# Palletizing robot for the rental fleet

**Who needs it**
- We rent palletizing cells to food and drink packers for a season at a time. Units change site often, get knocked, and are run by people who did not commission them.

**Product**
- A floor-mounted, articulated palletizing robot arm with its own carton gripper. 500 a year.

**Work**
- 180 kg at the tool flange, gripper included, at 3.2 m from the swing axis.
- Swing 105°/s over ±185°; arm joints 95°/s; tool turning 300°/s over ±350°.
- The tool face stays level everywhere.
- Picks half a pallet layer, 1,200 × 400 mm, in one go. Only the carton tops can be reached. The worst board is porous (Gurley 30 s).

**Hard use**
- If electric power fails, arm and pack stay up.
- If control is lost at full speed, swing, shoulder and elbow stop within their ends, and only parts that a fitter can renew on site are spoilt.
- One damaged cable can be replaced alone.
- After a motor change, zero can be set again on site.

**Site**
- Complete machine, with gripper and floor fixings, at most 1,450 kg, for 1.5 t lifting gear.
- Footing and connections within 1.2 × 1.2 m of concrete floor, mating plugs excepted.
- Units are exchanged within a shift. The floor fixings stay, and the next unit finds the same place.
- 400 V, 6.5 kW. Air at 7 bar, at most 1,400 l/min.
- Dusty, hosed-down halls: IP65.

**Must fit**
- Tool flange to ISO 9409-1-160-6-M10.
- Our existing cabinets: one 24B motor hood, one 10B signal hood, one 12-pole M23 data plug, one 14 mm air hose.

**Cost**
- Build cost at most €28,000 without cabinet.

## Design

## What the arm has to carry

The reach divides into 350 mm from swing axis to shoulder, a 1,250 mm link arm, a 1,350 mm forearm and 250 mm from wrist to flange: 3,200 mm.

If the tool stays level, its last 250 mm adds nothing to the shoulder's torque. The payload then asks 180 × 9.81 × 2.6 = 4.6 kNm. The arm's own weight brings this to about 8.5 kNm, an estimate.

By its volumes and bought parts the gripper comes to about 45 kg (to be weighed), which leaves 135 kg for cartons. At full swing speed (1.83 rad/s) these pull outward with 135 × 1.83² × 3.2 = 1.45 kN. The gripper must resist that by friction.

## Choices that set the layout

| Question | Option | Result at the brief's limits |
|---|---|---|
| Keeping the tool level | Driven tilt axis | 180 × 9.81 × 0.25 = 0.44 kNm before the wrist's own weight. A drive of the tool-turning size (21 kg, 0.45 kNm lasting) has nothing left |
| | **Two parallel rods and a lever** | No motor, reducer or cables; serves the cost aim |
| Holding the arm up | Shoulder drive alone | 8.5 kNm against 3.6 lasting |
| | Coil springs | Rising from 18 to 30 kN over 240 mm, they store 9 kJ: about 45 kg of wire at 700 MPa |
| | **Gas-loaded oil cylinder** | 5.9 kNm or more; whole unit about 35 kg |
| Forearm | Carbon laminate | Lightest, but needs metal inserts at every screwed face, and costs too much |
| | **Thin cast aluminium** | Tapped directly |
| Gripper | Side clamps or forks | Need free sides or a gap below |
| | **Vacuum from above** | Needs only the carton tops |

Four driven axes remain: swing, shoulder, elbow and tool turning.

## Rods that never reach dead centre

The lower rod's short side lies 154.5° from the lever's forward direction. Over the link arm's 0 to 129° it stays 25° from dead centre at both ends. The upper rod's dead centre is at 37° forearm rise, so the forearm stops at 19°. There the rod's lever is 486 × sin 17.6° = 147 mm. An estimated 0.55 kNm of wrist load gives 3.7 kN, or 5.5 MPa in the 50 × 70 × 3 tube.

## Balancing the shoulder

A 63 mm piston with a 36 mm rod has 2,099 mm² on its oil side. With the arm level, the estimated 145 to 180 bar gives 30 to 38 kN on a 195 mm lever: 5.9 to 7.4 kNm. Two nitrogen accumulators supply it, and a 240 bar disc protects it.

## Torque, axis by axis

Three equal motors drive swing, shoulder and elbow. Lasting torque is motor torque × ratio × 0.88; for the shoulder, 22.2 × 185 × 0.88 = 3.6 kNm.

| Axis | Needed | Lasting / peak, kNm | Motor speed at full rate |
|---|---|---|---|
| Swing | acceleration only | 3.3 / 10 | 105 ÷ 6 × 171 = 2,990 rpm |
| Shoulder | 8.5 − 5.9 = 2.6 kNm with the arm level; about 3.4 with the link arm upright, where the cylinder hardly helps | 3.6 / 11 | 2,930 rpm |
| Elbow | 2.4 from payload, about 3.5 in all | 3.6 / 9 | 2,930 rpm |
| Tool | 23 kg m² of pack and gripper | 0.45 / 1.4 | 2,850 rpm |

Cycloidal reducers with angular-contact bearings carry each driven joint directly. Their moment ratings are to be confirmed by the supplier. The link arm is roughly a 280 × 190 mm box with 13 mm walls. At twice the static moment it sees 17 kNm ÷ 0.88 × 10⁶ mm³ = 19 MPa.

## Stops that are meant to be spoilt

A fixed lug cannot allow 370° of swing, so a pivoting dog meets the post from either side. The 70 × 40 mm post stands the drive's peak: 22 kN × 184 mm ÷ 18,700 mm³ = 217 MPa. In a crash it bends, and a fitter pulls it from its socket. Crush buffers do the same work at shoulder and elbow; the shoulder's take 130 kN over 25 mm, 3.25 kJ. An estimated 3.1 kJ of motion and weight leaves little for a drive that still pushes. What this adds at each axis has to be worked out, and post or buffers enlarged to suit.

## Holding porous cartons

Two bars lie with their centres 282 mm apart. Their 80 cells span 1,190 × 372 mm, so the half layer covers them all. Four ejectors are expected to keep 30 kPa on the worst board: 80 × 19.7 cm² × 30 kPa = 4.7 kN. The need is 1.32 kN of weight plus 1.45 ÷ 0.5 for friction, 4.2 kN. A check valve at each cell limits the loss where cartons are missing.

Neither a 12% margin nor air that runs out may drop cartons on anyone: spring-closed catch forks must hold all cartons from below and on every side once they are lifted clear, and open only over the stack. Their strength and closing time have to be worked out, and their weight comes off the 135 kg of cartons.

## Standing on a rented floor

Payload alone tips the robot with 180 × 9.81 × 2.7 = 4.8 kNm about the foot's edge. About 800 kg of base and column, with shoulder drive and counterbalance, restores only 3.9 kNm, so it must be anchored. Four 25 mm bedplates with three M20 studs each stay behind. The base drops over one round and one flatted pin and takes eight M24 bolts. The studs' pull in a crash has yet to be calculated for the hall's concrete.

## Pieces, materials and processes

| Pieces | Material | Process at 500 a year, and what it asks |
|---|---|---|
| Base, column, trunnion yoke | ductile iron | Sand cast, milled; drafted walls and 2 to 3 mm of stock on faces. Iron's weight hardly loads the shoulder here |
| Link arm, forearm, lever, lower rod, rod bracket, wrist | aluminium A356, T6 | Sand cast, the hollow ones round cores; openings must support and clear these |
| Upper rod | 6061-T6 | Sawn tube, milled eyes bonded in |
| Pins, studs, tool flange | 42CrMo4 | Turned; pins and studs hardened and ground |
| Stop post; segment and conduit holder | S355 | Sawn; flame cut and milled |
| Stop dog | 450 HB wear steel | Flame cut, milled |
| Cylinder barrel; head and rod eye; rod; piston | S355; C45; 42CrMo4; cast iron | Turned or milled; bore ground, rod chromed |
| Sheet lids, brackets and covers | S235, 5052 | Laser cut, some bent |
| Counterbalance cover; hose pans | ABS; 5052 | Vacuum formed; spun |
| Gripper beams; vacuum bars | S235; 6063-T6 | Sawn tube; sawn extrusion |

Motors, reducers, bearings, accumulators, buffers, ejectors and valves are bought.

## Cables through a turning base

Four resolvers with temperature sensors need 32 cores, but the data plug has 12 poles. A converter board on the column sends their readings serially. Eight lines, air included, pass the swing reducer's 64 mm bore. Below it, two turns of conduit wind like a clock spring, so they bend instead of twisting. At the tool, slack lies in a dish and winds over ±350°. That short harness plugs in at the wrist, because it wears first. Split grommets and hinged clamps let one cable out.

## Assembly and service

Column, swing reducer and base are joined first and set on the bedplates; shoulder reducer and link arm follow. The forearm hangs on the link arm with its reducer; lever and elbow motor follow. Wrist, rods, counterbalance and gripper come next, then the cables, and boxes and lids are closed last. Each driven axis has a gauge cartridge and notch for setting zero. Three eyebolt threads lift the folded robot.

## Check against the brief

| Target | Verdict |
|---|---|
| 180 kg at 3.2 m | Reach met; load to be tested, as the elbow is expected to hold 3.5 of its lasting 3.6 kNm before any acceleration, and the shoulder 3.4; first the effective torque over a cycle must be worked out |
| Speeds and ranges | Ranges met by layout: the swing's stop stands at 186°, tool turning has none. Speeds fit the ratios, but are held only for moments under full load; to be tested, with cable life |
| Level tool | Met by geometry: the rods match link arm and forearm at 1,250 and 1,350 mm; deflection to be tested |
| Half layer, Gurley 30 s | 4.7 against 4.2 kN: a 12% margin before speeding up or braking and the tipping of tall cartons; limits for both are to be calculated, then tested |
| Power failure | Brakes and normally open air valves hold while air lasts; to be tested. Missed for the pack once the air runs out |
| Runaway stops | Stopping to be worked out with drives that still push, then tested. Damage limit missed: the roots of the link arm's stop lugs and the forearm's holder pad may yield locally, and the stop segment's dowel slot may dent; all need inspection. All three must be strengthened until sums at full crush force keep them below yield; the arm gains some weight |
| Single cable, zero setting | Provided; to be tried on site |
| 1,450 kg | Open until the catch forks and stronger stop seats are weighed: the estimate of 1,330 kg leaves 120 kg for them |
| 1.2 m square | Met: 1,081 mm from the sockets to the bedplates' far edge, 991 mm across |
| Exchange in a shift | To be tested |
| Knocks | Not shown; the buyer must name a load case for arm, conduits and sockets |
| 400 V, 6.5 kW | Voltage met; the motors are rated 18.8 kW together, so the cycle's mean power needs a sum, then a test |
| 1,400 l/min | The ejectors take 4 × 315 = 1,260; if air opens the catch forks, it has to be worked out whether the other 140 suffice |
| IP65 | To be tested |
| Flange and cabinet plugs | Sizes met: six M10 on 160 mm; 24B, 10B and 12-pole M23 sockets, 14 mm air fitting. Pole layout to be compared with the cabinets' |
| €28,000 | Not costed; rod levelling and the cast forearm serve it |

Tool turning has no hard stop. The conduits bend tightly at the wrist clip, at the elbow and at the ends of the swing loop; this stays open until each radius is compared with the cable maker's least, and clamps are moved or loops widened where it falls short.

To the buyer: the model that follows has neither the catch forks nor the stronger stop seats. Both must be in before I release the robot.

design.py (build123d, millimetres) builds the pieces and their assembly, and ends with product, the parts list, where each made piece names the folder of its shop programs. Part 1 of 5:

FILE: design.py
"""Four-axis palletizing robot, 180 kg at 3.2 m, with its bedplates, hose package and vacuum gripper.

Links are drawn with x forward along the link, y to the robot's left and z square to both."""

import math
from collections import defaultdict, namedtuple
from functools import cache

from build123d import *


# Axes
FOOT_Z = 20  # the foot's underside in the drawings of base and column
SHOULDER_X, SHOULDER_Z = 350, FOOT_Z + 750
LINK_L, FOREARM_L = 1250, 1350
FLANGE_X, FLANGE_Z = 250, -250
REAR_PIN, FRONT_PIN = (-414, 197), (390, 290)  # the short sides of the two parallelograms
LOWER_ROD_Y, BALANCER_Y = 90, -220
TRUNNION_X, TRUNNION_Z, BALANCER_LEVER = -350, 750, 205

BASE_YAW, LINK_PITCH, FOREARM_PITCH, GRIPPER_YAW = 24, 67, -25, -66

# Castings and threads
STOCK, DRAFT, LEAD_IN = 3, 2, 1
PITCH = {3: 0.5, 4: 0.7, 5: 0.8, 6: 1, 8: 1.25, 10: 1.5, 12: 1.75, 16: 2, 20: 2.5, 24: 3}
FINE = {10: 1, 12: 1.5, 20: 1.5, 30: 1.5}  # fluid ports to ISO 9974, and panel threads
CLEARANCE = {3: 3.4, 4: 4.5, 5: 5.5, 6: 6.6, 8: 9, 10: 11, 12: 13.5, 16: 17.5, 20: 22, 24: 26}

# Two-stage cycloidal reducers, sized to the castings round them
Bolts = namedtuple("Bolts", "circle count size")
Gear = namedtuple("Gear", "flange_d flange_t body_d back length output_d case output crank_r sun_r offset ratio kg")
SWING_GEAR = Gear(520, 40, 440, 40, 130, 390, Bolts(484, 24, 12), Bolts(346, 18, 16), 100, 48, 138, 171, 130)
SHOULDER_GEAR = Gear(450, 70, 378, 12, 135, 320, Bolts(414, 24, 12), Bolts(250, 18, 16), 60, 17, 0, 185, 105)
ELBOW_GEAR = Gear(328, 48, 276, 12, 80, 240, Bolts(302, 24, 10), Bolts(206, 18, 12), 50, 17, 0, 185, 42)
FLANGE_GEAR = Gear(220, 22, 180, 12, 70, 156, Bolts(200, 12, 8), Bolts(134, 12, 8), 32, 11, 0, 57, 13)
PILOT_L, OUTPUT_PILOT_L, PILOT_PLAY, HOLLOW_D, LIP = 8, 5, 0.02, 64, 0.9
RUNNING_GAP = 3  # between a reducer's case and the link on its output
SUMP_D, SUMP_L, DRAIN_R, FILLER_R, FILLER_ANGLE = 144, 10, 60, 176, -55
DRAIN_BOSS_D, DRAIN_WAY_D = 26, 32  # the wrist's reducer drains through the middle of the tool flange

# Mastering: at each axis a dial gauge presses the pin of a cartridge into a notch of the next link
GAUGE_GAP, NOTCH_DEPTH = 2, 3
SWING_GAUGE_R, SWING_GAUGE_ANGLE, SHOULDER_GAUGE_R, SHOULDER_GAUGE_ANGLE = 410, 45, 244, 120  # at A1 = 0 and A2 = -120
ELBOW_GAUGE_R, ELBOW_GAUGE_ANGLE, ELBOW_ZERO, FLANGE_GAUGE_R = 204, 275, 110, 122  # at A3 = 110, with the forearm 10 above level, and A6 = 0

# Servomotors: IEC 60072 faces FF215 and FF130, shafts with a DIN 332 centre thread
Motor = namedtuple("Motor", "flange flange_t body body_l cap cap_l pilot bolts shaft_d shaft_l centre kg")
MAIN_MOTOR = Motor(192, 16, 176, 165, 150, 38, 180, Bolts(215, 4, 12), 32, 58, 12, 25)
WRIST_MOTOR = Motor(120, 12, 116, 140, 108, 38, 110, Bolts(130, 4, 8), 24, 50, 8, 8)
SOCKET_RISE, SOCKET_REACH, SOCKET_SIDE = 23, 30, 20
# A bonded seal (bore, diameter, thickness) under the centre screw's head keeps the reducer's oil out of the input gear's bore
BONDED_SEAL = {8: (8.7, 13, 1), 12: (12.7, 18, 1.5)}

# Pivots on 40 mm pins: a sealed roller bearing NNF 5008 in each eye, two tapered ones 32008 in the wrist and in the trunnion
PIN_D, BEARING_D, BEARING_W, EYE_RING_W, SPACER_W, SIDE_PLAY = 40, 68, 19, 37, 9, 0.1
EYE_R, EYE_W, FORK_GAP, FORK_SLOT = 50, 52, 56, 62
SPACER_PROUD = (FORK_GAP - EYE_W) / 2  # the rest of a spacer sits in the bearing's bore, which holds it until the pin is in
SPACER_L = SPACER_W - SIDE_PLAY / 2
FORK_NEAR, FORK_FAR = 85, 75  # from a fork's middle to its pin's head and to its other face
PIN_HEAD_D, PIN_HEAD_T, KEEPER = 90, 9, Bolts(68, 3, 6)
CIRCLIP_T, CIRCLIP_D, CIRCLIP_GROOVE = 2.5, 71, 2.65
STUD_FACE_Y, STUD_SEAT_L, STUD_RING_T, LEVER_Y = 143, 38, 2.5, 88
UPPER_ROD_Y = STUD_FACE_Y + STUD_RING_T + (FORK_GAP - SIDE_PLAY) / 2
# Wrist pin and trunnion pin have a shoulder, which clamps spacers, cones and a distance tube against the far cheek. The tube is ground to suit
# its pair of bearings, for 0.03 of preload
PIN_STEP_D, CHEEK_RELIEF, SHIM_T, DISTANCE_D, DISTANCE_WALL = 50, 1, 1, 48, 3.5
# A cap with three locked screws draws the wrist pin and each rod stud home with 50 kN, which is 35 MPa on the casting
PIN_CAP_D, PIN_CAP_T, PIN_CAP_BOLTS, PIN_CAP_GAP = 60, 8, Bolts(22, 3, 8), 1.5

# Base
BEDPLATE_T, BEDPLATE_FROM, BEDPLATE_TO, ANCHOR_NEAR, ANCHOR_FAR = 25, 215, 495, 300, 460
FOOT_R, FOOT_HALF_Y, FOOT_TOP, FOOT_BOLT_R, FOOT_BOLT_ANGLE = 494, 441, 57, 460, 7.5
DRUM_R, DRUM_TOP, DRUM_WALL, DECK_T = 388, 424, 11, 32
COLUMN_Z = 430
DECK_Z = COLUMN_Z - SWING_GEAR.length
BOX_X, BOX_Z, BOX_W, BOX_H, BOX_DEPTH, BOX_WALL = -400, 165, 470, 170, 145, 6

# Swing stop, at 186 degrees. The nose of a trailing dog meets the flat of a steel post, which stands the drive's peak (22 kN, 217 MPa).
# In a crash at full speed (5.2 kJ) it bends 31 degrees at 57 kN, and is renewed; its tip holds the nose to 37 degrees, which is 6.2 kJ.
STOP_ANGLE, STOP_POST_R, STOP_DOG_R, DOG_SWING = 117, 474, 388, 55
POST_W, POST_T, POST_L, POST_SEAT, POST_LUG_Z, POST_LUG_H, POST_LUG_R = 70, 40, 268, 70, 260, 92, 54
DOG_TIP, DOG_TIP_R, DOG_NOSE_R, DOG_NOSE_L, DOG_HUB_R, DOG_T, DOG_Z = 108, 22, 20, 30, 38, 25, 460
DOG_ROOT, DOG_EAR, DOG_ROUND, DOG_BUSH_D, DOG_SPIGOT, DOG_BUFFER_D, DOG_BUFFER_ARM = (30, 33), (16, 52), 10, 44, 10, 36, 70

# The swing's cable loop: a flat spiral of corrugated conduit on a liner, which a bracket on the reducer's cable tube winds like a clock spring
TUBE_NOSE_L, TUBE_FLANGE_D, TUBE_FLANGE_T, TUBE_BOLTS = 32, 100, 12, Bolts(84, 4, 6)
LOOP_TOP, LOOP_LEG_Y, LOOP_LEG_W, LOOP_CLAMP_Z, LOOP_T = DECK_Z - SUMP_L - TUBE_NOSE_L, 80, 44, 72, 6
LOOP_D, LINER_R, LINER_T = 60, 366, 3

# Rotating column
DISC_R, DISC_TOP, FLOOR_TOP, COLUMN_WALL, BRIDGE_R = 425, 443, 492, 13, 66
HOOD_R, HOOD_ROOM_R, SHOULDER_FACE_Y, SHOULDER_MOTOR_Y = 228, 186, 40, 90
SWING_MOTOR_ANGLE, SWING_MOTOR_Z = 100, 535
CHEEK_GAP, CHEEK_T, COLUMN_PARTING_Y, OVERHANG_Z = 326, 44, 140, FLOOR_TOP - 8
RIM_FROM_X, RIM_TO_Y, RIM_Z = -110, 110, 740  # the well's rim is a solid beam where it takes the counterbalance's thrust round the shoulder reducer
BRACKET_FEET, BRACKET_FOOT_T = [(-205, 215, 810), (-205, -28, 810), (140, 90, 915)], 22
BRACKET_DOWELS = [(x + 19, y, z) for x, y, z in BRACKET_FEET[:2]]
# Lifting, by DIN 580 eyebolts and upright slings from a spreader: M20 under the cap on the hood, M16 on the bridge and on the trunnion's cheek.
# Folded to A2 = -114 and A3 = 161, the robot hangs level with 810 kg (of 1200 allowed), 110 and 290 kg (of 700); base and column alone with 355, 130 and 145
LIFTING_DEPTH, HOOD_CAP_D, HOOD_CAP_T = {16: 30, 20: 34}, 100, 3
RDC_X, RDC_Y, RDC_Z, RDC_W, RDC_H, RDC_DEPTH = -390, 125, 668, 240, 150, 34

# Link arm
LINK_HUB_R, LINK_HEAD_R, LINK_WAIST, LINK_WALL = 186, 152, 132, 13
LINK_INNER_Y, LINK_OUTER_Y, LINK_PARTING_Y = -178, -370, -208
LINK_HUB_Y, LINK_HUB_T, LINK_HEAD_T = SHOULDER_FACE_Y - SHOULDER_GEAR.length, 36, 32
DUCT_FROM, DUCT_TO, DUCT_HALF, HOSE_Z, CLAMP_PLATE_T = 410, 850, 72, 42, 8

# Shoulder stops. A lug on the link arm meets a crash buffer at each end of a steel segment, which ten of the reducer's screws (95 kN of
# friction) and two dowels (150 kN each) hold. A buffer stands the drive's peak (50 kN); in a crash at full speed it crushes at 130 kN, takes up
# the 3.1 kJ of arm, rotor and weight within 6.3 degrees, and is renewed. The counterbalance's piston is then still 2 short of its head
SHOULDER_RANGE, SHOULDER_LUG, CRASH_R, CRASH_D, CRASH_L, CRASH_RISE = (0, 129), (-17.5, 8.5), 218, 50, 80, 42
SEGMENT_T, SEGMENT_DOWEL_ANGLES, DOWEL_D, DOWEL_L = 70, (180, 300), 16, 60
# The segment takes one dowel in a reamed hole and the other in a slot that points at this hole; both are blind, and shut the dowels in
DOWEL_SLOT_W, DOWEL_SLOT_FLOAT, DOWEL_SEAT_L = DOWEL_D + 0.05, 1, DOWEL_L / 2 + 1

# Forearm
FOREARM_R, FOREARM_TIP_R, FOREARM_HALF, FOREARM_TIP_HALF, FOREARM_WALL = 183, 72, 85, 70, 8
ELBOW_FACE_Y, ELBOW_BOSS_T, CARRIER_BOSS_T = -100, 26, 34
LINK_HEAD_Y = ELBOW_FACE_Y - ELBOW_GEAR.length
LID_X, LID_L, LID_W, LID_Z, LID_T = 190, 430, 112, 186, 3
HAND_HOLE_X, HAND_HOLE_R = (200, 315), 38  # under the lid, ahead of the reducer's flange, where the closed wall bears the swing's side load
CARRIER_FACE_Y, CARRIER_SPIGOT, ELBOW_MOTOR_Y, CARRIER_BOLTS = 84, 10, 158, Bolts(210, 8, 10)
RING_BORE, RING_D, RING_W, RING_BOLTS, LEVER_HUB_R = 240, 300, 25, Bolts(318, 16, 6), 170
RING_NIP = 0.2  # retainer and motor carrier stop this short of their seats, so that their screws clamp the bearing's rings
RAIL_Y, RAIL_Z, RAIL_T, RAIL_SCREWS_X = -88, 76, 5, (280, 600, 1060)
INLET_R, INLET_ANGLE, INLET_D, OUTLET_X, OUTLET_D = 245, 30, 50, 1170, 40  # an M23 plug passes each beside the other cables

# Elbow stops. Folding, a lug on the link arm meets a crash buffer on the conduit holder, in line with the two dowels and two screws that
# hold this on a ribbed pad of the forearm. It stands the drive's peak (46 kN); at full speed it crushes at 100 kN and takes 1.1 kJ within 3.2 degrees.
# Rising, a crash buffer on the forearm meets the lever's edge 20 degrees above level, wherever the link arm stands. It stands the drive's peak,
# crushes before the lower rod yields, stops the forearm short of the upper rod's dead centre, and is then renewed
ELBOW_RANGE, FOREARM_TOP_PITCH, ELBOW_BUFFER_ANGLE = (-19, 161), 19, -17.5
ELBOW_BUFFER_R, ELBOW_BUFFER_D, ELBOW_BUFFER_L, ELBOW_LUG_R = 196, 50, 40, 226
HOLDER_Y, HOLDER_T, LEVER_STOP_FROM_PIN, LEVER_STOP_Y = -128, 45, 115, 116

# Wrist
CUP_R, CUP_WALL, CUP_RIM_Z, WRIST_GAP, WRIST_W = 152, 22, 110, 190, 270
WRIST_GEAR_Z, WRIST_MOTOR_Z = -150, -83
CUP_FLOOR_X, CUP_FLOOR_T = 145, 36  # the cup's floor runs back between the cheeks, and braces them against the swing's side load
TOOL_D, TOOL_BOLTS, TOOL_PILOT, TOOL_PIN = 200, Bolts(160, 6, 10), 100, 10  # ISO 9409-1-160-6-M10
TOOL_PIN_L, TOOL_PEG, TOOL_PEG_L = 12, 8, 9  # the stem of a stepped pin, and its flatted peg

# Counterbalance. Its oil stands at 85 bar with the link arm upright and at 145 to 180 bar with it level, which gives 5.9 to 7.3 kN m
BORE_D, BARREL_D, ROD_D, TIE_SPACING = 63, 78, 36, 76
YOKE_FACE, HEAD_X, HEAD_T, HEAD_W, HEAD_H, BARREL_SEAT, YOKE_SEAT = 48, 320, 50, 240, 106, 12, 16
EYE_NECK, ROD_L, PISTON_L, ROD_THREAD_L, ACCUMULATOR_Y = 81, 350, 30, 30, 96
COVER_BACK, COVER_FRONT, COVER_HALF, COVER_H, COVER_T = -192, 404, 154, 146, 3

# Gripper
DISH_R, DISH_H, DRUM_CUP_R, DRUM_CUP_H, DISH_T = 290, 72, 135, 62, 2
HUB_T, CROSS_T, BEAM, BEAM_L, BEAM_Y, PLUNGER_X, PLUNGER_D = 20, 10, 50, 900, 141, 398, 30
BAR_L, BAR_W, BAR_H, BAR_TOP, BAR_CAP_T, FOAM_T, BAR_FLOAT = 1260, 112, 56, -175, 10, 20, 25
NUT_BAR_L, NUT_BAR_W, NUT_BAR_T = 260, 37, 10  # inside each beam, it clamps the upper wall to the cross plate from corner to corner
HUB_D, HUB_SPIGOT, PAN_BOLTS = 236, 90, Bolts(220, 6, 6)
CROSS_TOP = -2 * DISH_T - HUB_T
BEAM_TOP = CROSS_TOP - CROSS_T

# Hose clamps
HOSE_D, HARNESS_D, LEAD_D, GLAND_D = 50, 36, 20, 58
CORED_SQUEEZE = 2  # a side, on rubber that sits in a cored hole
CLAMP_W, CLAMP_RISE, CLAMP_FOOT_T, CLAMP_SCREWS = 36, 44, 22, 66

FRONT, BACK, LEFT, RIGHT, UP, DOWN = (1, 0, 0), (-1, 0, 0), (0, 1, 0), (0, -1, 0), (0, 0, 1), (0, 0, -1)
ORIGIN = (0, 0, 0)


# Outlines and bodies

Hub = namedtuple("Hub", "x y r")


def facing(side, spot=ORIGIN):
    """The plane through spot that looks toward side."""
    return Plane(spot, x_dir=LEFT if abs(side[0]) == 1 else FRONT, z_dir=side)


def polar(radius, angle):
    return radius * math.cos(math.radians(angle)), radius * math.sin(math.radians(angle))


def beside(radius, angle, aside):
    """The spot at a radius and a bearing, moved aside anticlockwise."""
    (x, y), (u, v) = polar(radius, angle), polar(aside, angle + 90)
    return x + u, y + v


def bolt_circle(side, centre, bolts, start=None):
    """Evenly spaced spots; the first lies half a step off the x direction unless start says otherwise."""
    step = 360 / bolts.count
    first = step / 2 if start is None else start
    return [tuple(facing(side, centre).from_local_coords(polar(bolts.circle / 2, first + k * step))) for k in range(bolts.count)]


def four(side, centre, wide, high):
    return [tuple(facing(side, centre).from_local_coords((u * wide / 2, v * high / 2))) for u in (-1, 1) for v in (-1, 1)]


def headings(circles):
    """The direction of the tangent from each circle to the next."""
    pairs = zip(circles, circles[1:] + circles[:1])
    return [math.atan2(b[1] - a[1], b[0] - a[0]) - math.asin((b[2] - a[2]) / math.dist(a[:2], b[:2])) for a, b in pairs]


def outline(turns, grow=0.0):
    """A smooth loop, anticlockwise round hubs and past corners (x, y, radius), offset outward by grow."""
    ways = headings([t if isinstance(t, Hub) else (t[0], t[1], 0) for t in turns])
    arcs = []
    for k, (x, y, r) in enumerate(turns):
        sweep = (ways[k] - ways[k - 1]) % math.tau
        if not isinstance(turns[k], Hub):
            sweep, r = (sweep, r) if sweep < math.pi else (sweep - math.tau, -r)
            inward, reach = ways[k - 1] + sweep / 2, r / math.cos(sweep / 2)
            x, y = x - reach * math.sin(inward), y + reach * math.cos(inward)
        angles = [ways[k - 1] + sweep * share for share in (0, 0.5, 1)]
        arcs.append([(x + (r + grow) * math.sin(a), y - (r + grow) * math.cos(a)) for a in angles])
    pairs = zip(arcs, arcs[1:] + arcs[:1])
    return Wire([edge for a, b in pairs for edge in (Edge.make_three_point_arc(*a), Edge.make_line(a[2], b[0]))])


def oblong(wide, high, r, x=0, y=0):
    return [(x + u * wide / 2, y + v * high / 2, r) for u, v in ((-1, -1), (1, -1), (1, 1), (-1, 1))]


def prism(turns, plane, start, end, grow=0.0):
    return Solid.extrude(Face(plane.offset(start) * outline(turns, grow)), plane.z_dir * (end - start))


def drafted(turns, plane, levels, parting, draft=DRAFT, grow=0.0):
    """The outline lofted through levels along the plane's normal, fullest at the parting."""
    slope = math.tan(math.radians(draft))
    return Solid.make_loft([plane.offset(h) * outline(turns, grow - slope * abs(h - parting)) for h in levels], ruled=True)


def side_view(turns, ys, parting, draft=DRAFT, grow=0.0):
    """An outline in x and z, lofted through the given y."""
    return drafted(turns, Plane.XZ, [-y for y in ys], -parting, draft, grow)


def creases(solid):
    """The edges at which two faces meet at more than 25 degrees."""
    normals = defaultdict(list)
    for skin in solid.faces():
        for edge in skin.edges():
            if edge.length > 0.01:
                normals[edge].append(skin.normal_at(edge @ 0.5))
    return [edge for edge, pair in normals.items() if len(pair) == 2 and pair[0].get_angle(pair[1]) > 25]


def rounded(solid, radius, where=lambda point: True):
    solid = solid.solid()
    return solid.fillet(radius, [edge for edge in creases(solid) if where(edge @ 0.5)])


def sculpt(side, plan, parting, edge, draft=DRAFT, wall=0.0):
    """A cast body from its side view and its plan, crowned toward the parting; with wall, the room inside it."""
    ys = [turn[1] for turn in plan]
    flanks = side_view(side, (min(ys) - 1, parting, max(ys) + 1), parting, draft, -wall)
    return rounded(flanks & prism(plan, Plane.XY, -1200, 1200, -wall), edge - wall)


def rod(side, spot, d, length, start=0.0):
    return Solid.make_cylinder(d / 2, length, facing(side, spot).offset(start))


def ring(bore, d, start, end):
    return spun([(bore / 2, start), (d / 2, start), (d / 2, end), (bore / 2, end)])


def block(xs, ys, zs):
    return Solid.make_box(xs[1] - xs[0], ys[1] - ys[0], zs[1] - zs[0], Plane((xs[0], ys[0], zs[0])))


def hexagon(across, start, end):
    corners = [(*polar(across / math.sqrt(3), 60 * k), start) for k in range(6)]
    return Solid.extrude(Face(Wire.make_polygon(corners)), (0, 0, end - start))


def bevelled(profile):
    """A profile's points (r, z), with each corner (r, z, chamfer) broken."""
    points = []
    for k, (r, z, *chamfer) in enumerate(profile):
        for near in (profile[k - 1], profile[(k + 1) % len(profile)]) if chamfer else ():
            share = chamfer[0] / math.dist((r, z), near[:2])
            points.append((r + (near[0] - r) * share, z + (near[1] - z) * share))
        if not chamfer:
            points.append((r, z))
    return points


def half_section(profile):
    return Face(Wire.make_polygon([(r, 0, z) for r, z in bevelled(profile)]))


def spun(profile):
    return Solid.revolve(half_section(profile), 360, Axis.Z)


def boss(side, spot, d, depth, stock=STOCK, draft=DRAFT):
    """A cast boss whose face is machined to spot; it widens toward its root."""
    root = d / 2 + (depth + stock) * math.tan(math.radians(draft))
    return facing(side, spot) * spun([(0, -depth), (root, -depth), (d / 2, stock), (0, stock)])


def hollow(side, spot, d, height, radius=6):
    """A cast recess with its floor at spot; it widens toward its mouth."""
    mouth = d / 2 + height * math.tan(math.radians(DRAFT))
    cone = spun([(0, 0), (d / 2, 0), (mouth, height), (0, height)])
    return facing(side, spot) * rounded(cone, radius, lambda point: point.Z < 1)


def remove(*solids):
    add(list(solids), mode=Mode.SUBTRACT)


def bent_section(path, thickness, corner=None):
    """Sheet that lies to the left of a path; the inner radius of its corners is 1.5 thicknesses unless given."""
    points, corner = [Vector(point) for point in path], corner or 1.5 * thickness
    under, over = [], []
    for k, point in enumerate(points):
        before = (point - points[k - 1] if k else points[1] - point).normalized()
        after = (points[k + 1] - point).normalized() if k < len(points) - 1 else before
        normals = [Vector(-way.Y, way.X).normalized() for way in (before, before + after, after)]
        hand = before.cross(after).Z
        radius = 0 if abs(hand) < 1e-6 else corner + thickness if hand > 0 else -corner
        centre = point + normals[1] * (radius / normals[0].dot(normals[1]))
        under.append([centre - normal * radius for normal in normals])
        over.insert(0, [centre - normal * (radius - thickness) for normal in reversed(normals)])
    turns = under + over
    edges = [Edge.make_three_point_arc(*turn) for turn in turns if (turn[0] - turn[2]).length > 1e-6]
    edges += [Edge.make_line(a[2], b[0]) for a, b in zip(turns, turns[1:] + turns[:1])]
    return Wire(edges)


# Machined features. Each is cut from the part in hand, from the given side, and listed for its program.

Cut = namedtuple("Cut", "kind side spots size depth inner", defaults=[0])
CUTS = []


def machine(cut, tool):
    CUTS.append(cut)
    remove(*[facing(cut.side, spot) * tool for spot in cut.spots])


def point_length(d):
    return d / 2 * math.tan(math.radians(20))


def face(side, spots, size, inner=0, over=STOCK + 1):
    """Clears all over the spots, within a diameter or an oblong (wide, high); inner is open already."""
    tool = prism(oblong(*size, 11), Plane.XY, 0, over) if isinstance(size, tuple) else rod(UP, ORIGIN, size, over)
    machine(Cut("face", side, spots, size, over, inner), tool)


def spigot(side, spot, d, outer, over):
    """Clears a ring over the spot, and leaves d standing."""
    machine(Cut("face", side, [spot], outer, over, d), ring(d, outer, 0, over))


def slot(side, spots, width, depth, kind="slot"):
    """A slot with round ends, from spot to spot."""
    CUTS.append(Cut(kind, side, spots, width, depth))
    plane = facing(side, spots[0])
    ends = [Hub(*tuple(plane.to_local_coords(Vector(spot)))[:2], width / 2) for spot in spots]
    for pair in zip(ends, ends[1:]):
        remove(prism(list(pair), plane, -depth, 0))


def notch(side, start, end):
    """A mastering notch of 90 degrees, right across a face."""
    CUTS.append(Cut("notch", side, [start, end], 2 * NOTCH_DEPTH, NOTCH_DEPTH))
    run = Vector(end) - Vector(start)
    vee = half_section([(-2 * NOTCH_DEPTH, NOTCH_DEPTH), (0, -NOTCH_DEPTH), (2 * NOTCH_DEPTH, NOTCH_DEPTH)])
    remove(Solid.extrude(Plane(start, x_dir=run.cross(Vector(side)), z_dir=side) * vee, run))


def seat(side, spot, d, depth, inner=0, kind="seat"):
    """An H7 bore or register with its lead-in; inner is open already."""
    tool = spun([(0, -depth), (d / 2, -depth), (d / 2, -LEAD_IN), (d / 2 + LEAD_IN, 0), (0, 0)])
    machine(Cut(kind, side, [spot], d, depth, inner), tool)


def drill(side, spots, d, depth):
    machine(Cut("drill", side, spots, d, depth), spun([(0, -depth - point_length(d)), (d / 2, -depth), (d / 2, 0), (0, 0)]))


def counterbore(side, spots, d, depth):
    machine(Cut("counterbore", side, spots, d, depth), rod(DOWN, ORIGIN, d, depth))


def stepped_hole(d, depth, pilot, pilot_depth):
    tip = pilot_depth + point_length(pilot)
    return spun([(0, -tip), (pilot / 2, -pilot_depth), (pilot / 2, -depth), (d / 2, -depth), (d / 2, 0), (0, 0)])


def ream(side, spots, d, depth):
    machine(Cut("ream", side, spots, d, depth, d - 0.2), stepped_hole(d, depth, d - 0.2, depth + 2))


def tap(side, spots, size, depth, pitches=PITCH):
    core = size - pitches[size]
    machine(Cut("tap", side, spots, size, depth, core), stepped_hole(size, depth, core, depth + 2 * pitches[size]))


def inside(side, spot, depth):
    return tuple(Vector(spot) - Vector(side) * depth)


def bearing_eye(side, middle, inner):
    """A bearing's seat, with a DIN 472 groove on each side of its outer ring."""
    seat(side, inside(side, middle, -EYE_W / 2), BEARING_D, EYE_W + 0.5, inner)
    wall = (EYE_RING_W + SIDE_PLAY) / 2 + CIRCLIP_T
    for floor in (CIRCLIP_GROOVE - wall, wall):
        machine(Cut("groove", side, [inside(side, middle, floor)], CIRCLIP_D, CIRCLIP_GROOVE), rod(UP, ORIGIN, CIRCLIP_D, CIRCLIP_GROOVE))


def pin_bore(side, mouth, length):
    """A pin's bore through both cheeks of a fork, and the threads for its head."""
    seat(side, mouth, PIN_D, length)
    tap(side, bolt_circle(side, mouth, KEEPER), KEEPER.size, 14)


def line_bore(side, mouth, near, far, end):
    """The two H7 seats of a stepped pin, roughed from one side and ground in line: the wide one to near, the narrow one from far to end."""
    seat(side, mouth, PIN_STEP_D, near + STOCK + 1, kind="near seat")
    machine(Cut("far seat", side, [inside(side, mouth, far - STOCK)], PIN_D, end - far + STOCK), rod(DOWN, ORIGIN, PIN_D, end - far + STOCK))
    tap(side, bolt_circle(side, mouth, KEEPER), KEEPER.size, 14)


def fork_room(turns, middle, edge=24):
    """The cored slot of a fork, with a thrust boss left standing on each cheek."""
    room = rounded(prism(turns, Plane.XZ, -middle[1] - FORK_SLOT / 2, -middle[1] + FORK_SLOT / 2), edge)
    return room.cut(*[boss(side, inside(side, middle, FORK_GAP / 2), 56, 6, stock=2, draft=15) for side in (LEFT, RIGHT)])


def fork_faces(side, middle):
    face(side, [inside(side, middle, 33)], (86, FORK_GAP), over=66)


def motor_seat(side, spot, motor, over=STOCK + 1):
    face(side, [spot], (motor.flange + 10, motor.flange + 10), motor.pilot * 0.6, over)
    seat(side, spot, motor.pilot, 6, motor.pilot - 20)
    tap(side, bolt_circle(side, spot, motor.bolts), motor.bolts.size, 2 * motor.bolts.size)


def case_seat(side, spot, gear):
    face(side, [spot], gear.flange_d + 10, gear.body_d - 10)
    seat(side, spot, gear.body_d, PILOT_L + 1, gear.body_d - 10)


def output_seat(side, spot, gear, pad_d, thickness, inner=0):
    """The register, bolt holes and screw faces of a wall that is screwed to a reducer's output."""
    mouth, bolts = inside(side, spot, -OUTPUT_PILOT_L), gear.output
    face(side, [mouth], pad_d, inner)
    seat(side, mouth, gear.output_d, OUTPUT_PILOT_L, inner)
    drill(side, bolt_circle(side, spot, bolts), CLEARANCE[bolts.size], thickness + STOCK + 1)
    face(tuple(-v for v in side), bolt_circle(side, inside(side, spot, thickness), bolts), 1.5 * bolts.size + 8)


# Base

CORNERS = (45, 135, 225, 315)
FOOT_BOLTS = [(*polar(FOOT_BOLT_R, corner + hand * FOOT_BOLT_ANGLE), FOOT_TOP) for corner in CORNERS for hand in (-1, 1)]
FOOT_PINS = [(*polar(FOOT_BOLT_R, corner), FOOT_Z) for corner in CORNERS]
ANCHORS = [(ANCHOR_FAR, ANCHOR_FAR), (ANCHOR_FAR, ANCHOR_NEAR), (ANCHOR_NEAR, ANCHOR_FAR)]
LEVELLING_SCREW = (388, 388)
FLOOR_SCREWS = bolt_circle(DOWN, (0, 0, FOOT_Z), Bolts(790, 12, 6), 0)
BOX_PAD, BOX_WINDOW, BOX_PATTERN = (340, 152), oblong(304, 90, 20), (240, 122)
BOX_SCREWS = four(BACK, (BOX_X, 0, BOX_Z), *BOX_PATTERN)
SERVICE_SCREWS = four(FRONT, (-BOX_X, 0, BOX_Z), *BOX_PATTERN)
BASE_EARTH = (BOX_X, 20, BOX_Z + 35)
POST_ANGLE = STOP_ANGLE + 180
POST_SIDE, POST_SCREW = (*polar(1, POST_ANGLE - 90), 0), (*polar(STOP_POST_R, POST_ANGLE), POST_LUG_Z - POST_SEAT / 2)


def base_drum(wall, start, end):
    taper = math.tan(math.radians(1.5))
    return rounded(spun([(0, start), *[(DRUM_R - wall - taper * (z - FOOT_Z), z) for z in (start, end)], (0, end)]), 22 - wall, lambda p: p.Z > 200)


@cache
def base_frame_casting():
    # The drum, its deck and the front window, through which the harness is laid and the oil drained
    foot, pads = FOOT_Z - STOCK, [facing(BACK, (BOX_X, 0, BOX_Z)), facing(FRONT, (-BOX_X, 0, BOX_Z))]
    flats = drafted(oblong(1100, 2 * FOOT_HALF_Y, 10), Plane.XY, (foot, FOOT_TOP + 2), foot)
    with BuildPart() as part:
        add(rounded(boss(UP, (0, 0, FOOT_TOP), 2 * FOOT_R, FOOT_TOP - foot, stock=2) & flats, 150, lambda p: foot + 1 < p.Z < FOOT_TOP))
        fillet(part.edges().group_by(Axis.Z)[-1], 8)
        add(base_drum(0, foot, DECK_Z - 12))
        fillet([edge for edge in creases(part.part) if abs((edge @ 0.5).Z - FOOT_TOP - 2) < 0.1], 10)
        revolve(half_section([(338, DECK_Z - 20), (353, DECK_Z - 20), (350, DRUM_TOP, 2), (341, DRUM_TOP, 2)]), Axis.Z)
        add([drafted(oblong(*BOX_PAD, 20), pad, (-70, 0), 0, -3) for pad in pads])
        socket = [Hub(STOP_POST_R + 22, 0, POST_LUG_R), (435, POST_LUG_R + 2, 60), (345, 98, 4), (345, -98, 4), (435, -POST_LUG_R - 2, 60)]
        add(drafted(socket, Plane.XY, (POST_LUG_Z - POST_LUG_H, POST_LUG_Z), POST_LUG_Z - POST_LUG_H, 1.2).rotate(Axis.Z, POST_ANGLE))
        remove(base_drum(DRUM_WALL, foot - 1, DECK_Z - 28), *[prism(BOX_WINDOW, pad, -70, 10) for pad in pads])
        add(rod(FRONT, BASE_EARTH, 28, 22))
        add(boss(UP, (0, 0, DECK_Z + OUTPUT_PILOT_L), 416, 22))
        add(boss(DOWN, (0, 0, DECK_Z - DECK_T), 384, 8, draft=20))
        rib = [(198, DECK_Z - 20, 2), (198, DECK_Z - 42, 2), (378, 110, 2), (374, DECK_Z - 20, 2)]
        blade = prism(rib, Plane.XZ, -9, 9) & drafted(oblong(900, 17, 6), Plane.XY, (100, DECK_Z), DECK_Z, 1.2)
        for angle in (30, 62, 94, 126, -30, -62, -94, -126):
            add(blade.rotate(Axis.Z, angle))
        pocket = oblong(POST_W + POST_T - 6, POST_T - 6, POST_T / 2 - 3.5, STOP_POST_R)
        remove(prism(pocket, Plane.XY, POST_LUG_Z - POST_SEAT + STOCK, POST_LUG_Z).rotate(Axis.Z, POST_ANGLE))
        ledge = [Hub(SWING_GAUGE_R, 0, 14), (344, 30, 4), (344, -30, 4)]
        add(drafted(ledge, Plane.XY, (DRUM_TOP - 18, DRUM_TOP), DRUM_TOP - 18).rotate(Axis.Z, SWING_GAUGE_ANGLE))
        remove(boss(UP, (0, 0, DECK_Z + 10), 150, 60))
    return part.part


def make_base_frame():
    with BuildPart() as part:
        add(base_frame_casting())
        face(UP, FOOT_BOLTS, 50)
        output_seat(UP, (0, 0, DECK_Z), SWING_GEAR, 430, DECK_T, 146)
        notch(UP, *[(*polar(r, SWING_GAUGE_ANGLE), DRUM_TOP) for r in (334, SWING_GAUGE_R + 20)])
        slot(UP, [(*polar(STOP_POST_R + hand * POST_W / 2, POST_ANGLE), POST_LUG_Z) for hand in (-1, 1)], POST_T + 0.4, POST_SEAT)
        face(DOWN, [(0, 0, FOOT_Z)], 2 * FOOT_R + 10, 2 * (DRUM_R - DRUM_WALL) - 6)
        counterbore(DOWN, [(x, y, FOOT_Z) for x, y, _ in FOOT_BOLTS], CLEARANCE[24], 41)
        ream(DOWN, FOOT_PINS, 20, 41)
        tap(DOWN, FLOOR_SCREWS, 6, 14)
        tap(BACK, BOX_SCREWS + [BASE_EARTH], 8, 17)
        tap(FRONT, SERVICE_SCREWS, 8, 17)
        tap(POST_SIDE, [inside(POST_SIDE, POST_SCREW, -POST_LUG_R)], 12, POST_LUG_R - POST_T / 2 + 4)
        drill(BACK, [(-354, 0, DECK_Z - 6)], 8, 18)  # drains the deck
    return part.part


# Rotating column

SHOULDER = (SHOULDER_X, SHOULDER_FACE_Y, SHOULDER_Z)
SHOULDER_MOTOR = (SHOULDER_X, SHOULDER_MOTOR_Y, SHOULDER_Z)
SWING_MOTOR = (*polar(SWING_GEAR.offset, SWING_MOTOR_ANGLE), SWING_MOTOR_Z)
TRUNNION = (TRUNNION_X, BALANCER_Y, TRUNNION_Z)
TRUNNION_HEAD = (TRUNNION_X, BALANCER_Y - CHEEK_GAP / 2 - CHEEK_T, TRUNNION_Z)
CHEEK_PARTING_Y = TRUNNION_HEAD[1] + 24
RDC, RDC_WINDOW = (RDC_X, RDC_Y, RDC_Z), oblong(176, 44, 12)
RDC_SCREWS = four(BACK, RDC, RDC_W - 22, RDC_H - 22)
PAD_Z, LUG_Z = DISC_TOP + 5, DISC_TOP + 34
STOP_DOG = (*polar(STOP_DOG_R, STOP_ANGLE), DOG_Z)
DOG_FLANK = math.degrees(headings([(DOG_TIP, 0, DOG_TIP_R), (*DOG_ROOT, 0)])[0]) - 90
DOG_REACH = polar(DOG_TIP, DOG_FLANK)[0] + DOG_TIP_R + DOG_BUFFER_D / 2
DOG_RESTS = [Pos(STOP_DOG) * Rot(0, 0, STOP_ANGLE + hand * (DOG_SWING + DOG_FLANK)) * Pos(DOG_REACH + 0.1, -hand * DOG_BUFFER_ARM) for hand in (-1, 1)]
DOG_BUFFERS = [tuple(rest.position) for rest in DOG_RESTS]
LUG_POST_X = -24  # from the middle of a clamp's lug to the post that it stands on
DISC_CLAMPS = [Pos(*polar(r, bearing), LUG_Z) * Rot(0, 0, turn) for r, bearing, turn in ((432, 94, 90), (432, -18, 0), (400, -40, 30))]
SWING_GAUGE = (*polar(SWING_GAUGE_R, SWING_GAUGE_ANGLE), PAD_Z)
GAUGE_X, GAUGE_Z = polar(SHOULDER_GAUGE_R, SHOULDER_GAUGE_ANGLE)
SHOULDER_GAUGE = (SHOULDER_X + GAUGE_X, 62, SHOULDER_Z + GAUGE_Z)
COLLAR = (0, 0, FLOOR_TOP + 14)
FILLER = (*polar(FILLER_R, SWING_MOTOR_ANGLE - FILLER_ANGLE), FLOOR_TOP)
HOOD_PAD = (SHOULDER_X - 42, 100, SHOULDER_Z + HOOD_R + 6)
HOOD_CAP_HOLES = bolt_circle(UP, ORIGIN, Bolts(60, 2, 6), 100)
HOOD_PAD_HOLES = [tuple(Vector(HOOD_PAD) + Vector(spot)) for spot in HOOD_CAP_HOLES]
LIFTING_PLUGS = [(202, 212, 958), (-335, 212, 790), (TRUNNION_X, CHEEK_PARTING_Y - 1, TRUNNION_Z + 67)]
SHOULDER_WINDOW = (225, 217, 658)
GLANDS = [Location(facing(LEFT, (-335, 288, 555))), Pos(118, -24, 560) * Rot(0, 0, -38) * Location(facing(FRONT))]
COLUMN_SIDE = [Hub(SHOULDER_X, SHOULDER_Z, HOOD_R), (40, 815, 320), (-385, 778, 45), (-385, 510, 45), (-200, 400, 40), (130, 400, 40)]
COLUMN_PLAN = [(-440, -55, 30), (72, -55, 50), (124, 46, 30), (640, 46, 30), (640, 165, 30), (380, 250, 500), (0, 312, 900), (-440, 274, 30)]


def clamp_screws(place):
    return [tuple((place * Pos(hand * CLAMP_SCREWS / 2, 0, 0)).position) for hand in (-1, 1)]


def column_body(wall=0):
    return sculpt(COLUMN_SIDE, COLUMN_PLAN, COLUMN_PARTING_Y, 24, 3, wall)


def hood_wall():
    """Where the column is solid but for the motor's room, so that the well's core has no thin fin."""
    return rod(LEFT, (SHOULDER_X + 14, -60, SHOULDER_Z + 14), 2 * HOOD_R - 4, 400)


def column_bridge(wall=0):
    return rounded(rod(LEFT, (-320, wall - 53, 712), 2 * (BRIDGE_R - wall), 300 - 2 * wall), 22 - wall)

@cache
def rotating_column_casting():
    foot = [(0, COLUMN_Z + 45), (215, COLUMN_Z + 45, 4), (217, COLUMN_Z - STOCK), (262, COLUMN_Z - STOCK), (264, FLOOR_TOP - 11, 4),
            (322, FLOOR_TOP - 11), (346, COLUMN_Z + 3), (DISC_R, COLUMN_Z + 3), (DISC_R - 1, DISC_TOP), (352, DISC_TOP), (329, FLOOR_TOP), (0, FLOOR_TOP)]
    cheek = [Hub(TRUNNION_X, TRUNNION_Z, 58), (-350, 468, 40), (-105, 468, 25), (-115, 545, 40)]
    cradle = [(-338, 477, 18), (-118, 477, 18), (-124, 526, 18), (-342, 526, 18)]
    ear = [Hub(SHOULDER_GAUGE_R, 0, 14), (HOOD_R - 14, 28, 4), (HOOD_R - 14, -28, 4)]
    dog_pad = [(345, DISC_TOP - 2), (DISC_R - 1.5, DISC_TOP - 2), (DISC_R - 2, DOG_Z - 2), (339, DOG_Z - 2)]
    dog_rib = [(256, COLUMN_Z + 6, 1), (356, COLUMN_Z + 6, 1), (320, FLOOR_TOP - 6, 1), (256, FLOOR_TOP - 6, 1)]
    cheek_y = TRUNNION_HEAD[1]
    with BuildPart() as shell:
        add(column_body())
        remove(block((-500, 700), (-100, 400), (300, OVERHANG_Z)))
        room = column_body(COLUMN_WALL) - block((-500, 700), (-100, 400), (300, FLOOR_TOP))
        rim = block((RIM_FROM_X, SHOULDER_X), (-100, RIM_TO_Y), (RIM_Z, 1100))
        remove((room - hood_wall() - rim).solids().sort_by(SortBy.VOLUME)[-1])
        remove(prism([(-290, -30, 20), (-60, -30, 300), (58, -10, 50), (110, 88, 60), (108, 266, 50), (-125, 266, 200), (-290, 214, 20)], Plane.XY, 720, 1100))
        remove(block((-420, -266), (-100, 222), (738, 900)))
        add(column_bridge() - column_bridge(COLUMN_WALL) - block((-420, -200), (-100, 300), (600, 705)))
    with BuildPart() as part:
        revolve(half_section(foot), Axis.Z)
        fillet(part.edges().filter_by(GeomType.CIRCLE).group_by(Axis.Z)[-1], 24)
        add(shell.part)
        add(boss(RIGHT, SHOULDER, 2 * HOOD_R - 6, 36))
        remove(hollow(LEFT, (SHOULDER_X, 78, SHOULDER_Z), 2 * HOOD_ROOM_R, 220, 10))
        add(drafted(oblong(198, 198, 20), facing(LEFT, SHOULDER_MOTOR), (-20, STOCK), -20))
        remove(hollow(RIGHT, inside(RIGHT, SHOULDER, 16), SHOULDER_GEAR.body_d - 8, 22, 3))
        remove(boss(LEFT, SHOULDER_MOTOR, 166, 70, stock=5))
        add(drafted(oblong(198, 198, 20), facing(UP, SWING_MOTOR), (-50, STOCK), -50))
        add(boss(UP, COLLAR, HOLLOW_D + 20, 18, stock=0))
        remove(boss(UP, SWING_MOTOR, 166, 70, stock=5), rod(UP, (0, 0, COLUMN_Z), HOLLOW_D, 80))
        add(rounded(side_view(cheek, (cheek_y + 8, CHEEK_PARTING_Y, cheek_y + CHEEK_T - 4), CHEEK_PARTING_Y), 9))
        add(prism(cradle, Plane.XZ, 48, -cheek_y - 26))
        add(boss(RIGHT, TRUNNION_HEAD, 94, 14, stock=0))
        add(boss(LEFT, inside(LEFT, TRUNNION, CHEEK_GAP / 2 + CHEEK_RELIEF), 66, 8, draft=15))
        add(boss(RIGHT, inside(RIGHT, TRUNNION, CHEEK_GAP / 2), 58, 52))
        add(drafted(oblong(RDC_W + 4, RDC_H + 4, 16), facing(BACK, RDC), (-20, 0), -20))
        for spot, depth in zip(BRACKET_FEET, (50, 60, 60)):
            add(boss(UP, spot, 56, depth, draft=4))
        add([boss(UP, spot, 36, depth, draft=4) for spot, depth in zip(LIFTING_PLUGS, (44, 43, 19))] + [boss(UP, HOOD_PAD, HOOD_CAP_D, 28)])
        add(facing(RIGHT, SHOULDER) * drafted(ear, Plane.XY, (SHOULDER_FACE_Y - SHOULDER_GAUGE[1] - STOCK, 0), 0).rotate(Axis.Z, SHOULDER_GAUGE_ANGLE))
        add(Solid.revolve(half_section(dog_pad), 38, Axis.Z).rotate(Axis.Z, STOP_ANGLE - 19))
        add([boss(UP, SWING_GAUGE, 28, 12, stock=0), boss(UP, STOP_DOG, 66, 6)])
        for aside in (-9, 9):  # ribs tie the dog's pad to the reducer's ring
            add(prism(dog_rib, Plane.XZ, -7, 7).rotate(Axis.Z, STOP_ANGLE + aside))
        for rest in DOG_RESTS:  # a lug cradles each buffer from behind
            add([rest * boss(UP, ORIGIN, DOG_BUFFER_D - 6, 6), rest * drafted(oblong(40, 40, 10, 33), Plane.XY, (-20, DOG_T + 6), -20)])
        for place in DISC_CLAMPS:
            add([place * drafted(oblong(84, 38, 4), Plane.XY, (-14, OVERHANG_Z - LUG_Z), OVERHANG_Z - LUG_Z), place * drafted(oblong(30, 32, 8, LUG_POST_X), Plane.XY, (-39, -8), -39)])
        # Cored cable ways
        add([place * boss(UP, ORIGIN, GLAND_D + 14, depth, stock=0) for place, depth in zip(GLANDS, (22, 42))])
        remove(prism(RDC_WINDOW, facing(BACK, RDC), -40, 10), prism(oblong(84, 64, 25), facing(BACK, SHOULDER_WINDOW), 0, 90))
        remove(*[place * rod(DOWN, ORIGIN, GLAND_D, 60, -2) for place in GLANDS])
        # A scupper drains the open well below the collar of the cable bore
        remove(block((-108, -52), (-60, -36), (FLOOR_TOP, FLOOR_TOP + 12)))
    return part.part


def make_rotating_column():
    underside = (0, 0, COLUMN_Z)
    with BuildPart() as part:
        add(rotating_column_casting())
        case_seat(DOWN, underside, SWING_GEAR)
        tap(DOWN, bolt_circle(DOWN, underside, SWING_GEAR.case, 7.5 - SWING_MOTOR_ANGLE), 12, 24)
        case_seat(RIGHT, SHOULDER, SHOULDER_GEAR)
        tap(RIGHT, bolt_circle(RIGHT, SHOULDER, SHOULDER_GEAR.case), 12, 24)
        line_bore(RIGHT, TRUNNION_HEAD, CHEEK_T, CHEEK_T + CHEEK_GAP, CHEEK_T + CHEEK_GAP + 37)
        tap(RIGHT, [(SHOULDER_GAUGE[0], SHOULDER_FACE_Y, SHOULDER_GAUGE[2])], 10, 28)
        motor_seat(LEFT, SHOULDER_MOTOR, MAIN_MOTOR)
        face(LEFT, [SHOULDER_GAUGE], 20)
        motor_seat(UP, SWING_MOTOR, MAIN_MOTOR)
        face(UP, [(TRUNNION_X, BALANCER_Y + y, TRUNNION_Z - 36) for y in (13 - CHEEK_GAP / 2 - CHEEK_RELIEF, CHEEK_GAP / 2 - 13)], (94, 26), over=72)
        face(UP, BRACKET_FEET, 62)
        face(UP, [STOP_DOG], 70)
        face(UP, [HOOD_PAD], 106)
        face(UP, LIFTING_PLUGS, 40)
        face(UP, [tuple(place.position) for place in DISC_CLAMPS], 94, over=DOG_Z + DOG_T + 7 - LUG_Z)
        face(UP, DOG_BUFFERS, DOG_BUFFER_D + 0.5, over=DOG_T + 8)
        counterbore(UP, [STOP_DOG], DOG_BUSH_D, DOG_SPIGOT)
        tap(UP, BRACKET_FEET, 16, 30)
        ream(UP, BRACKET_DOWELS, 8, 10)
        tap(UP, LIFTING_PLUGS, 16, LIFTING_DEPTH[16])
        tap(UP, [HOOD_PAD], 20, LIFTING_DEPTH[20])
        tap(UP, [spot for place in DISC_CLAMPS for spot in clamp_screws(place)], 6, 10)
        tap(UP, HOOD_PAD_HOLES, 6, 12)
        tap(UP, [SWING_GAUGE], 10, 19)
        tap(BACK, RDC_SCREWS, 5, 10)
        tap(UP, DOG_BUFFERS, 12, 17)
        tap(UP, [inside(UP, STOP_DOG, DOG_SPIGOT)], 20, 23)
        tap(UP, [FILLER], 20, 21, FINE)
    return part.part


# Link arm

LINK_HUB, LINK_HEAD = (0, LINK_HUB_Y, 0), (LINK_L, LINK_HEAD_Y, 0)
BALANCER_PIN = (0, BALANCER_Y, BALANCER_LEVER)
LINK_PAD_Y = LINK_OUTER_Y - 3


def link_clamp(x, z, rise=0):
    return Location(facing(RIGHT, (x, LINK_PAD_Y - rise, z))) * Rot(0, 0, -90)


LINK_CLAMPS = [link_clamp(DUCT_FROM - 45, -HOSE_Z), link_clamp(DUCT_FROM - 45, HOSE_Z), link_clamp(DUCT_TO + 30, -HOSE_Z)]
PLATE_CLAMP = link_clamp(1165, HOSE_Z, CLAMP_PLATE_T)
DUCT_SCREWS = four(RIGHT, ((DUCT_FROM + DUCT_TO) / 2, LINK_PAD_Y, 0), DUCT_TO - DUCT_FROM - 80, 2 * DUCT_HALF + 30)
PLATE_SCREWS = four(RIGHT, (930, LINK_PAD_Y, HOSE_Z + 10), 90, 50)
LINK_SCREWS = DUCT_SCREWS + PLATE_SCREWS + [spot for place in LINK_CLAMPS for spot in clamp_screws(place)]
ELBOW_LUG_Y = -126
SHOULDER_LUG_Y = SHOULDER_FACE_Y - SHOULDER_GEAR.flange_t - SHOULDER_GEAR.case.size - RUNNING_GAP
LINK_SIDE = [Hub(0, 0, LINK_HUB_R), (560, -LINK_WAIST - 8, 2400), Hub(LINK_L, 0, LINK_HEAD_R), (1351, 116, 24), (1334, 172, 32), (860, LINK_WAIST + 22, 1500),
             (290, LINK_WAIST + 14, 600), Hub(0, BALANCER_LEVER, 56)]
LINK_PLAN = [(-250, -232, 30), (-40, -292, 300), (290, LINK_OUTER_Y, 600), (1090, LINK_OUTER_Y, 1300), (1460, -258, 30),
             (1460, LINK_INNER_Y, 30), (560, LINK_INNER_Y, 1500), (140, -140, 800), (-250, -140, 30)]
CORE_HOLES_X = (480, 630, 780)


def link_body(wall=0):
    return sculpt(LINK_SIDE, LINK_PLAN, LINK_PARTING_Y, 20, 3, wall)


def stop_lug(x, inner, outer, start, end, ys):
    """A lug between two angles about the axis at x; it meets its buffer one degree past the end of the range."""
    near = inner / math.cos(math.radians(end - start) / 2)
    plan = [(*polar(r, angle), 4) for r, angle in ((near, start), (outer, start), (outer, end), (near, end))]
    return Pos(x, 0, 0) * side_view(plan, ys, ys[0], 1.2)


@cache
def link_arm_casting():
    fork = [(-52, 150, 60), (140, 150, 40), (205, 310, 30), (-270, 310, 30), (-270, 40, 30)]
    recesses = [((0, LINK_HUB_Y - LINK_HUB_T - STOCK, 0), 288), ((LINK_L, LINK_HEAD_Y - LINK_HEAD_T - STOCK, 0), 240)]
    bump = [Hub(LINK_L + LINK_HEAD_R - 1, 0, 14), (LINK_L + LINK_HEAD_R - 16, 30, 6), (LINK_L + LINK_HEAD_R - 16, -30, 6)]
    folded = ELBOW_BUFFER_ANGLE - ELBOW_RANGE[1] - 1
    with BuildPart() as room:
        add(link_body(LINK_WALL))
        add(prism(oblong(1130, 500, 10, 665), Plane.XZ, 0, 500), mode=Mode.INTERSECT)
        remove(*[rod(RIGHT, spot, d + 3 * LINK_WALL, 400, -100) for spot, d in recesses])
        remove(prism(fork, Plane.XZ, 0, FORK_SLOT / 2 + LINK_WALL - BALANCER_Y, LINK_WALL))
        remove(*[block((x - 5, x + 5), (y, -100), (-200, 200)) for x, y in ((555, -310), (705, -310), (LINK_L - ELBOW_BUFFER_R, -235))])
        remove(block((CRASH_R + 3, CRASH_R + 21), (-270, -100), (-200, 200)))
    with BuildPart() as part:
        add(link_body())
        add(boss(LEFT, inside(LEFT, LINK_HUB, -OUTPUT_PILOT_L), 352, 75))
        add(boss(LEFT, inside(LEFT, LINK_HEAD, -OUTPUT_PILOT_L), 276, 22))
        add(stop_lug(0, SHOULDER_GEAR.body_d / 2 + RUNNING_GAP, SHOULDER_GAUGE_R + 24, *SHOULDER_LUG, (-160, SHOULDER_LUG_Y)))
        add(stop_lug(LINK_L, ELBOW_GEAR.flange_d / 2 + RUNNING_GAP, ELBOW_LUG_R, folded - 20, folded, (LINK_INNER_Y - 6, ELBOW_LUG_Y)))
        add([boss(RIGHT, inside(RIGHT, BALANCER_PIN, -FORK_NEAR), 92, 32), side_view(bump, (-236, LINK_PARTING_Y), LINK_PARTING_Y)])
        add([boss(RIGHT, spot, 22, 10, draft=10) for spot in LINK_SCREWS])
        remove(room.part, fork_room(fork, BALANCER_PIN, 15))
        remove(*[hollow(RIGHT, spot, d, 230, 3) for spot, d in recesses])
        remove(*[rod(RIGHT, (x, -340, 0), 90, 50) for x in CORE_HOLES_X])
    return part.part


def make_link_arm():
    pin_head = inside(RIGHT, BALANCER_PIN, -FORK_NEAR)
    elbow_notch = [polar(r, ELBOW_GAUGE_ANGLE - ELBOW_ZERO) for r in (ELBOW_GEAR.flange_d / 2 - 2, ELBOW_LUG_R + 4)]
    with BuildPart() as part:
        add(link_arm_casting())
        output_seat(LEFT, LINK_HUB, SHOULDER_GEAR, 362, LINK_HUB_T)
        output_seat(LEFT, LINK_HEAD, ELBOW_GEAR, 280, LINK_HEAD_T)
        notch(LEFT, *[(x, SHOULDER_LUG_Y, 0) for x in (SHOULDER_GEAR.body_d / 2 - 2, SHOULDER_GAUGE_R + 28)])
        notch(LEFT, *[(LINK_L + x, ELBOW_LUG_Y, z) for x, z in elbow_notch])
        face(RIGHT, [pin_head], 96, over=16)
        pin_bore(RIGHT, pin_head, 146)
        face(RIGHT, LINK_SCREWS, 28)
        tap(RIGHT, LINK_SCREWS, 6, 12)
        fork_faces(UP, BALANCER_PIN)
    return part.part



ELBOW_FACE, CARRIER_FACE = (0, ELBOW_FACE_Y, 0), (0, CARRIER_FACE_Y, 0)
LID_SCREWS = four(UP, (LID_X, 0, LID_Z), LID_L - 46, LID_W - 44)
RAIL_SCREWS = [(x, RAIL_Y, RAIL_Z - 40) for x in RAIL_SCREWS_X]
INLET_X, INLET_Z = polar(INLET_R, INLET_ANGLE)
INLET, OUTLET, MOTOR_OUTLET, BREATHER = (INLET_X, HOLDER_Y, INLET_Z), (OUTLET_X, -78, 0), (212, FOREARM_HALF + 1, -122), (1262, -70, -48)
HOLDER_SCREWS, HOLDER_DOWELS = [(194, 24), (230, 64)], [(229, 20), (190, 66)]
HOLDER_PAD = [(172, -10, 10), (250, -10, 20), Hub(INLET_X, INLET_Z, 38), (168, 60, 200)]
HOLDER_WEB = [(90, -125, 10), (235, 0, 10), (INLET_X, INLET_Z + 20, 10), (60, 145, 10)]  # ties the pad to the reducer's boss
ELBOW_GAUGE_X, ELBOW_GAUGE_Z = polar(ELBOW_GAUGE_R, ELBOW_GAUGE_ANGLE)
ELBOW_GAUGE = (ELBOW_GAUGE_X, -34, ELBOW_GAUGE_Z)
LEVER_SIDE = [Hub(0, 0, LEVER_HUB_R), (265, 75, 700), Hub(*FRONT_PIN, EYE_R), (0, 228, 1500), Hub(*REAR_PIN, EYE_R), (-235, 8, 900)]
LEVER_EDGE = math.degrees(headings([(*LEVER_SIDE[1][:2], 0), LEVER_SIDE[2]])[0])
# The seat of the buffer that meets the lever, with z toward the lever's edge
LEVER_STOP = (Rot(0, FOREARM_TOP_PITCH + 1, 0) * Pos(FRONT_PIN[0], LEVER_STOP_Y, FRONT_PIN[1]) * Rot(0, -LEVER_EDGE, 0)
              * Pos(-LEVER_STOP_FROM_PIN, 0, -EYE_R - CRASH_L))
LEVER_STOP_SEAT = Plane(LEVER_STOP * Rot(-DRAFT, 0, 0))
TIP_SEAT_Y, TIP_SEAT_D, TIP_SEAT_L = 78, 80, 20


def forearm_body(wall=0):
    side = [Hub(0, 0, FOREARM_R), (300, -FOREARM_R, 1500), Hub(FOREARM_L, 0, FOREARM_TIP_R), (500, FOREARM_R, 1200)]
    half = [(-250, FOREARM_HALF, 20), (450, FOREARM_HALF, 6000), (FOREARM_L + 130, FOREARM_TIP_HALF - 2, 20)]
    return sculpt(side, [(x, -y, r) for x, y, r in half] + half[::-1], 0, 24, 1.5, wall)


@cache
def forearm_casting():
    ear = [Hub(ELBOW_GAUGE_R, 0, 14), (FOREARM_R - 5, 26, 2), (FOREARM_R - 7, -26, 2)]
    lug = side_view(oblong(62, 52, 6, 0, -26), (FOREARM_HALF - 4 - LEVER_STOP_Y, CRASH_D / 2 + 2), -LEVER_STOP_Y, DRAFT, LEVER_STOP_Y * math.tan(math.radians(DRAFT)))
    with BuildPart() as room:  # ribs back the holder's pad and the buffer's lug
        add(forearm_body(FOREARM_WALL))
        remove(*[block((x - 6, x + 6), (-100, -28), (-200, 200)) for x in (INLET_X - 41, INLET_X + 39)])
        remove(LEVER_STOP * block((-6, 6), (40 - LEVER_STOP_Y, 0), (-400, 400)))
    with BuildPart() as part:
        add(forearm_body())
        add(side_view(ear, (ELBOW_GAUGE[1] + STOCK, ELBOW_GAUGE[1] - 24), ELBOW_GAUGE[1] + STOCK).rotate(Axis.Y, -ELBOW_GAUGE_ANGLE))
        remove(room.part)
        add([side_view(HOLDER_PAD, (4 - FOREARM_HALF, HOLDER_Y - STOCK), 4 - FOREARM_HALF, DRAFT, 2), LEVER_STOP * lug])
        add(side_view(HOLDER_WEB, (4 - FOREARM_HALF, ELBOW_FACE_Y + 3), 4 - FOREARM_HALF))
        add([boss(RIGHT, ELBOW_FACE, ELBOW_GEAR.flange_d + 2, ELBOW_BOSS_T), boss(LEFT, CARRIER_FACE, 262, CARRIER_BOSS_T)])
        add(drafted(oblong(LID_L + 4, LID_W + 4, 36, LID_X), Plane.XY, (LID_Z - 16, LID_Z + STOCK), LID_Z - 16))
        for way, hand in ((LEFT, 1), (RIGHT, -1)):
            add(boss(way, (FOREARM_L, hand * TIP_SEAT_Y, 0), 100, TIP_SEAT_L + 4))
        add([boss(RIGHT, spot, 32, 22) for spot in RAIL_SCREWS] + [boss(RIGHT, OUTLET, OUTLET_D + 14, 12), boss(LEFT, MOTOR_OUTLET, OUTLET_D + 14, 12)])
        remove(prism([Hub(x, 0, HAND_HOLE_R) for x in HAND_HOLE_X], Plane.XY, 150, 200))
        remove(rod(RIGHT, ORIGIN, ELBOW_GEAR.body_d - 7, 120), rod(LEFT, ORIGIN, MAIN_MOTOR.pilot, 120))
        remove(rod(LEFT, (FOREARM_L, -100, 0), TIP_SEAT_D - 8, 200), rod(LEFT, INLET, INLET_D, 70, -10))
    return part.part
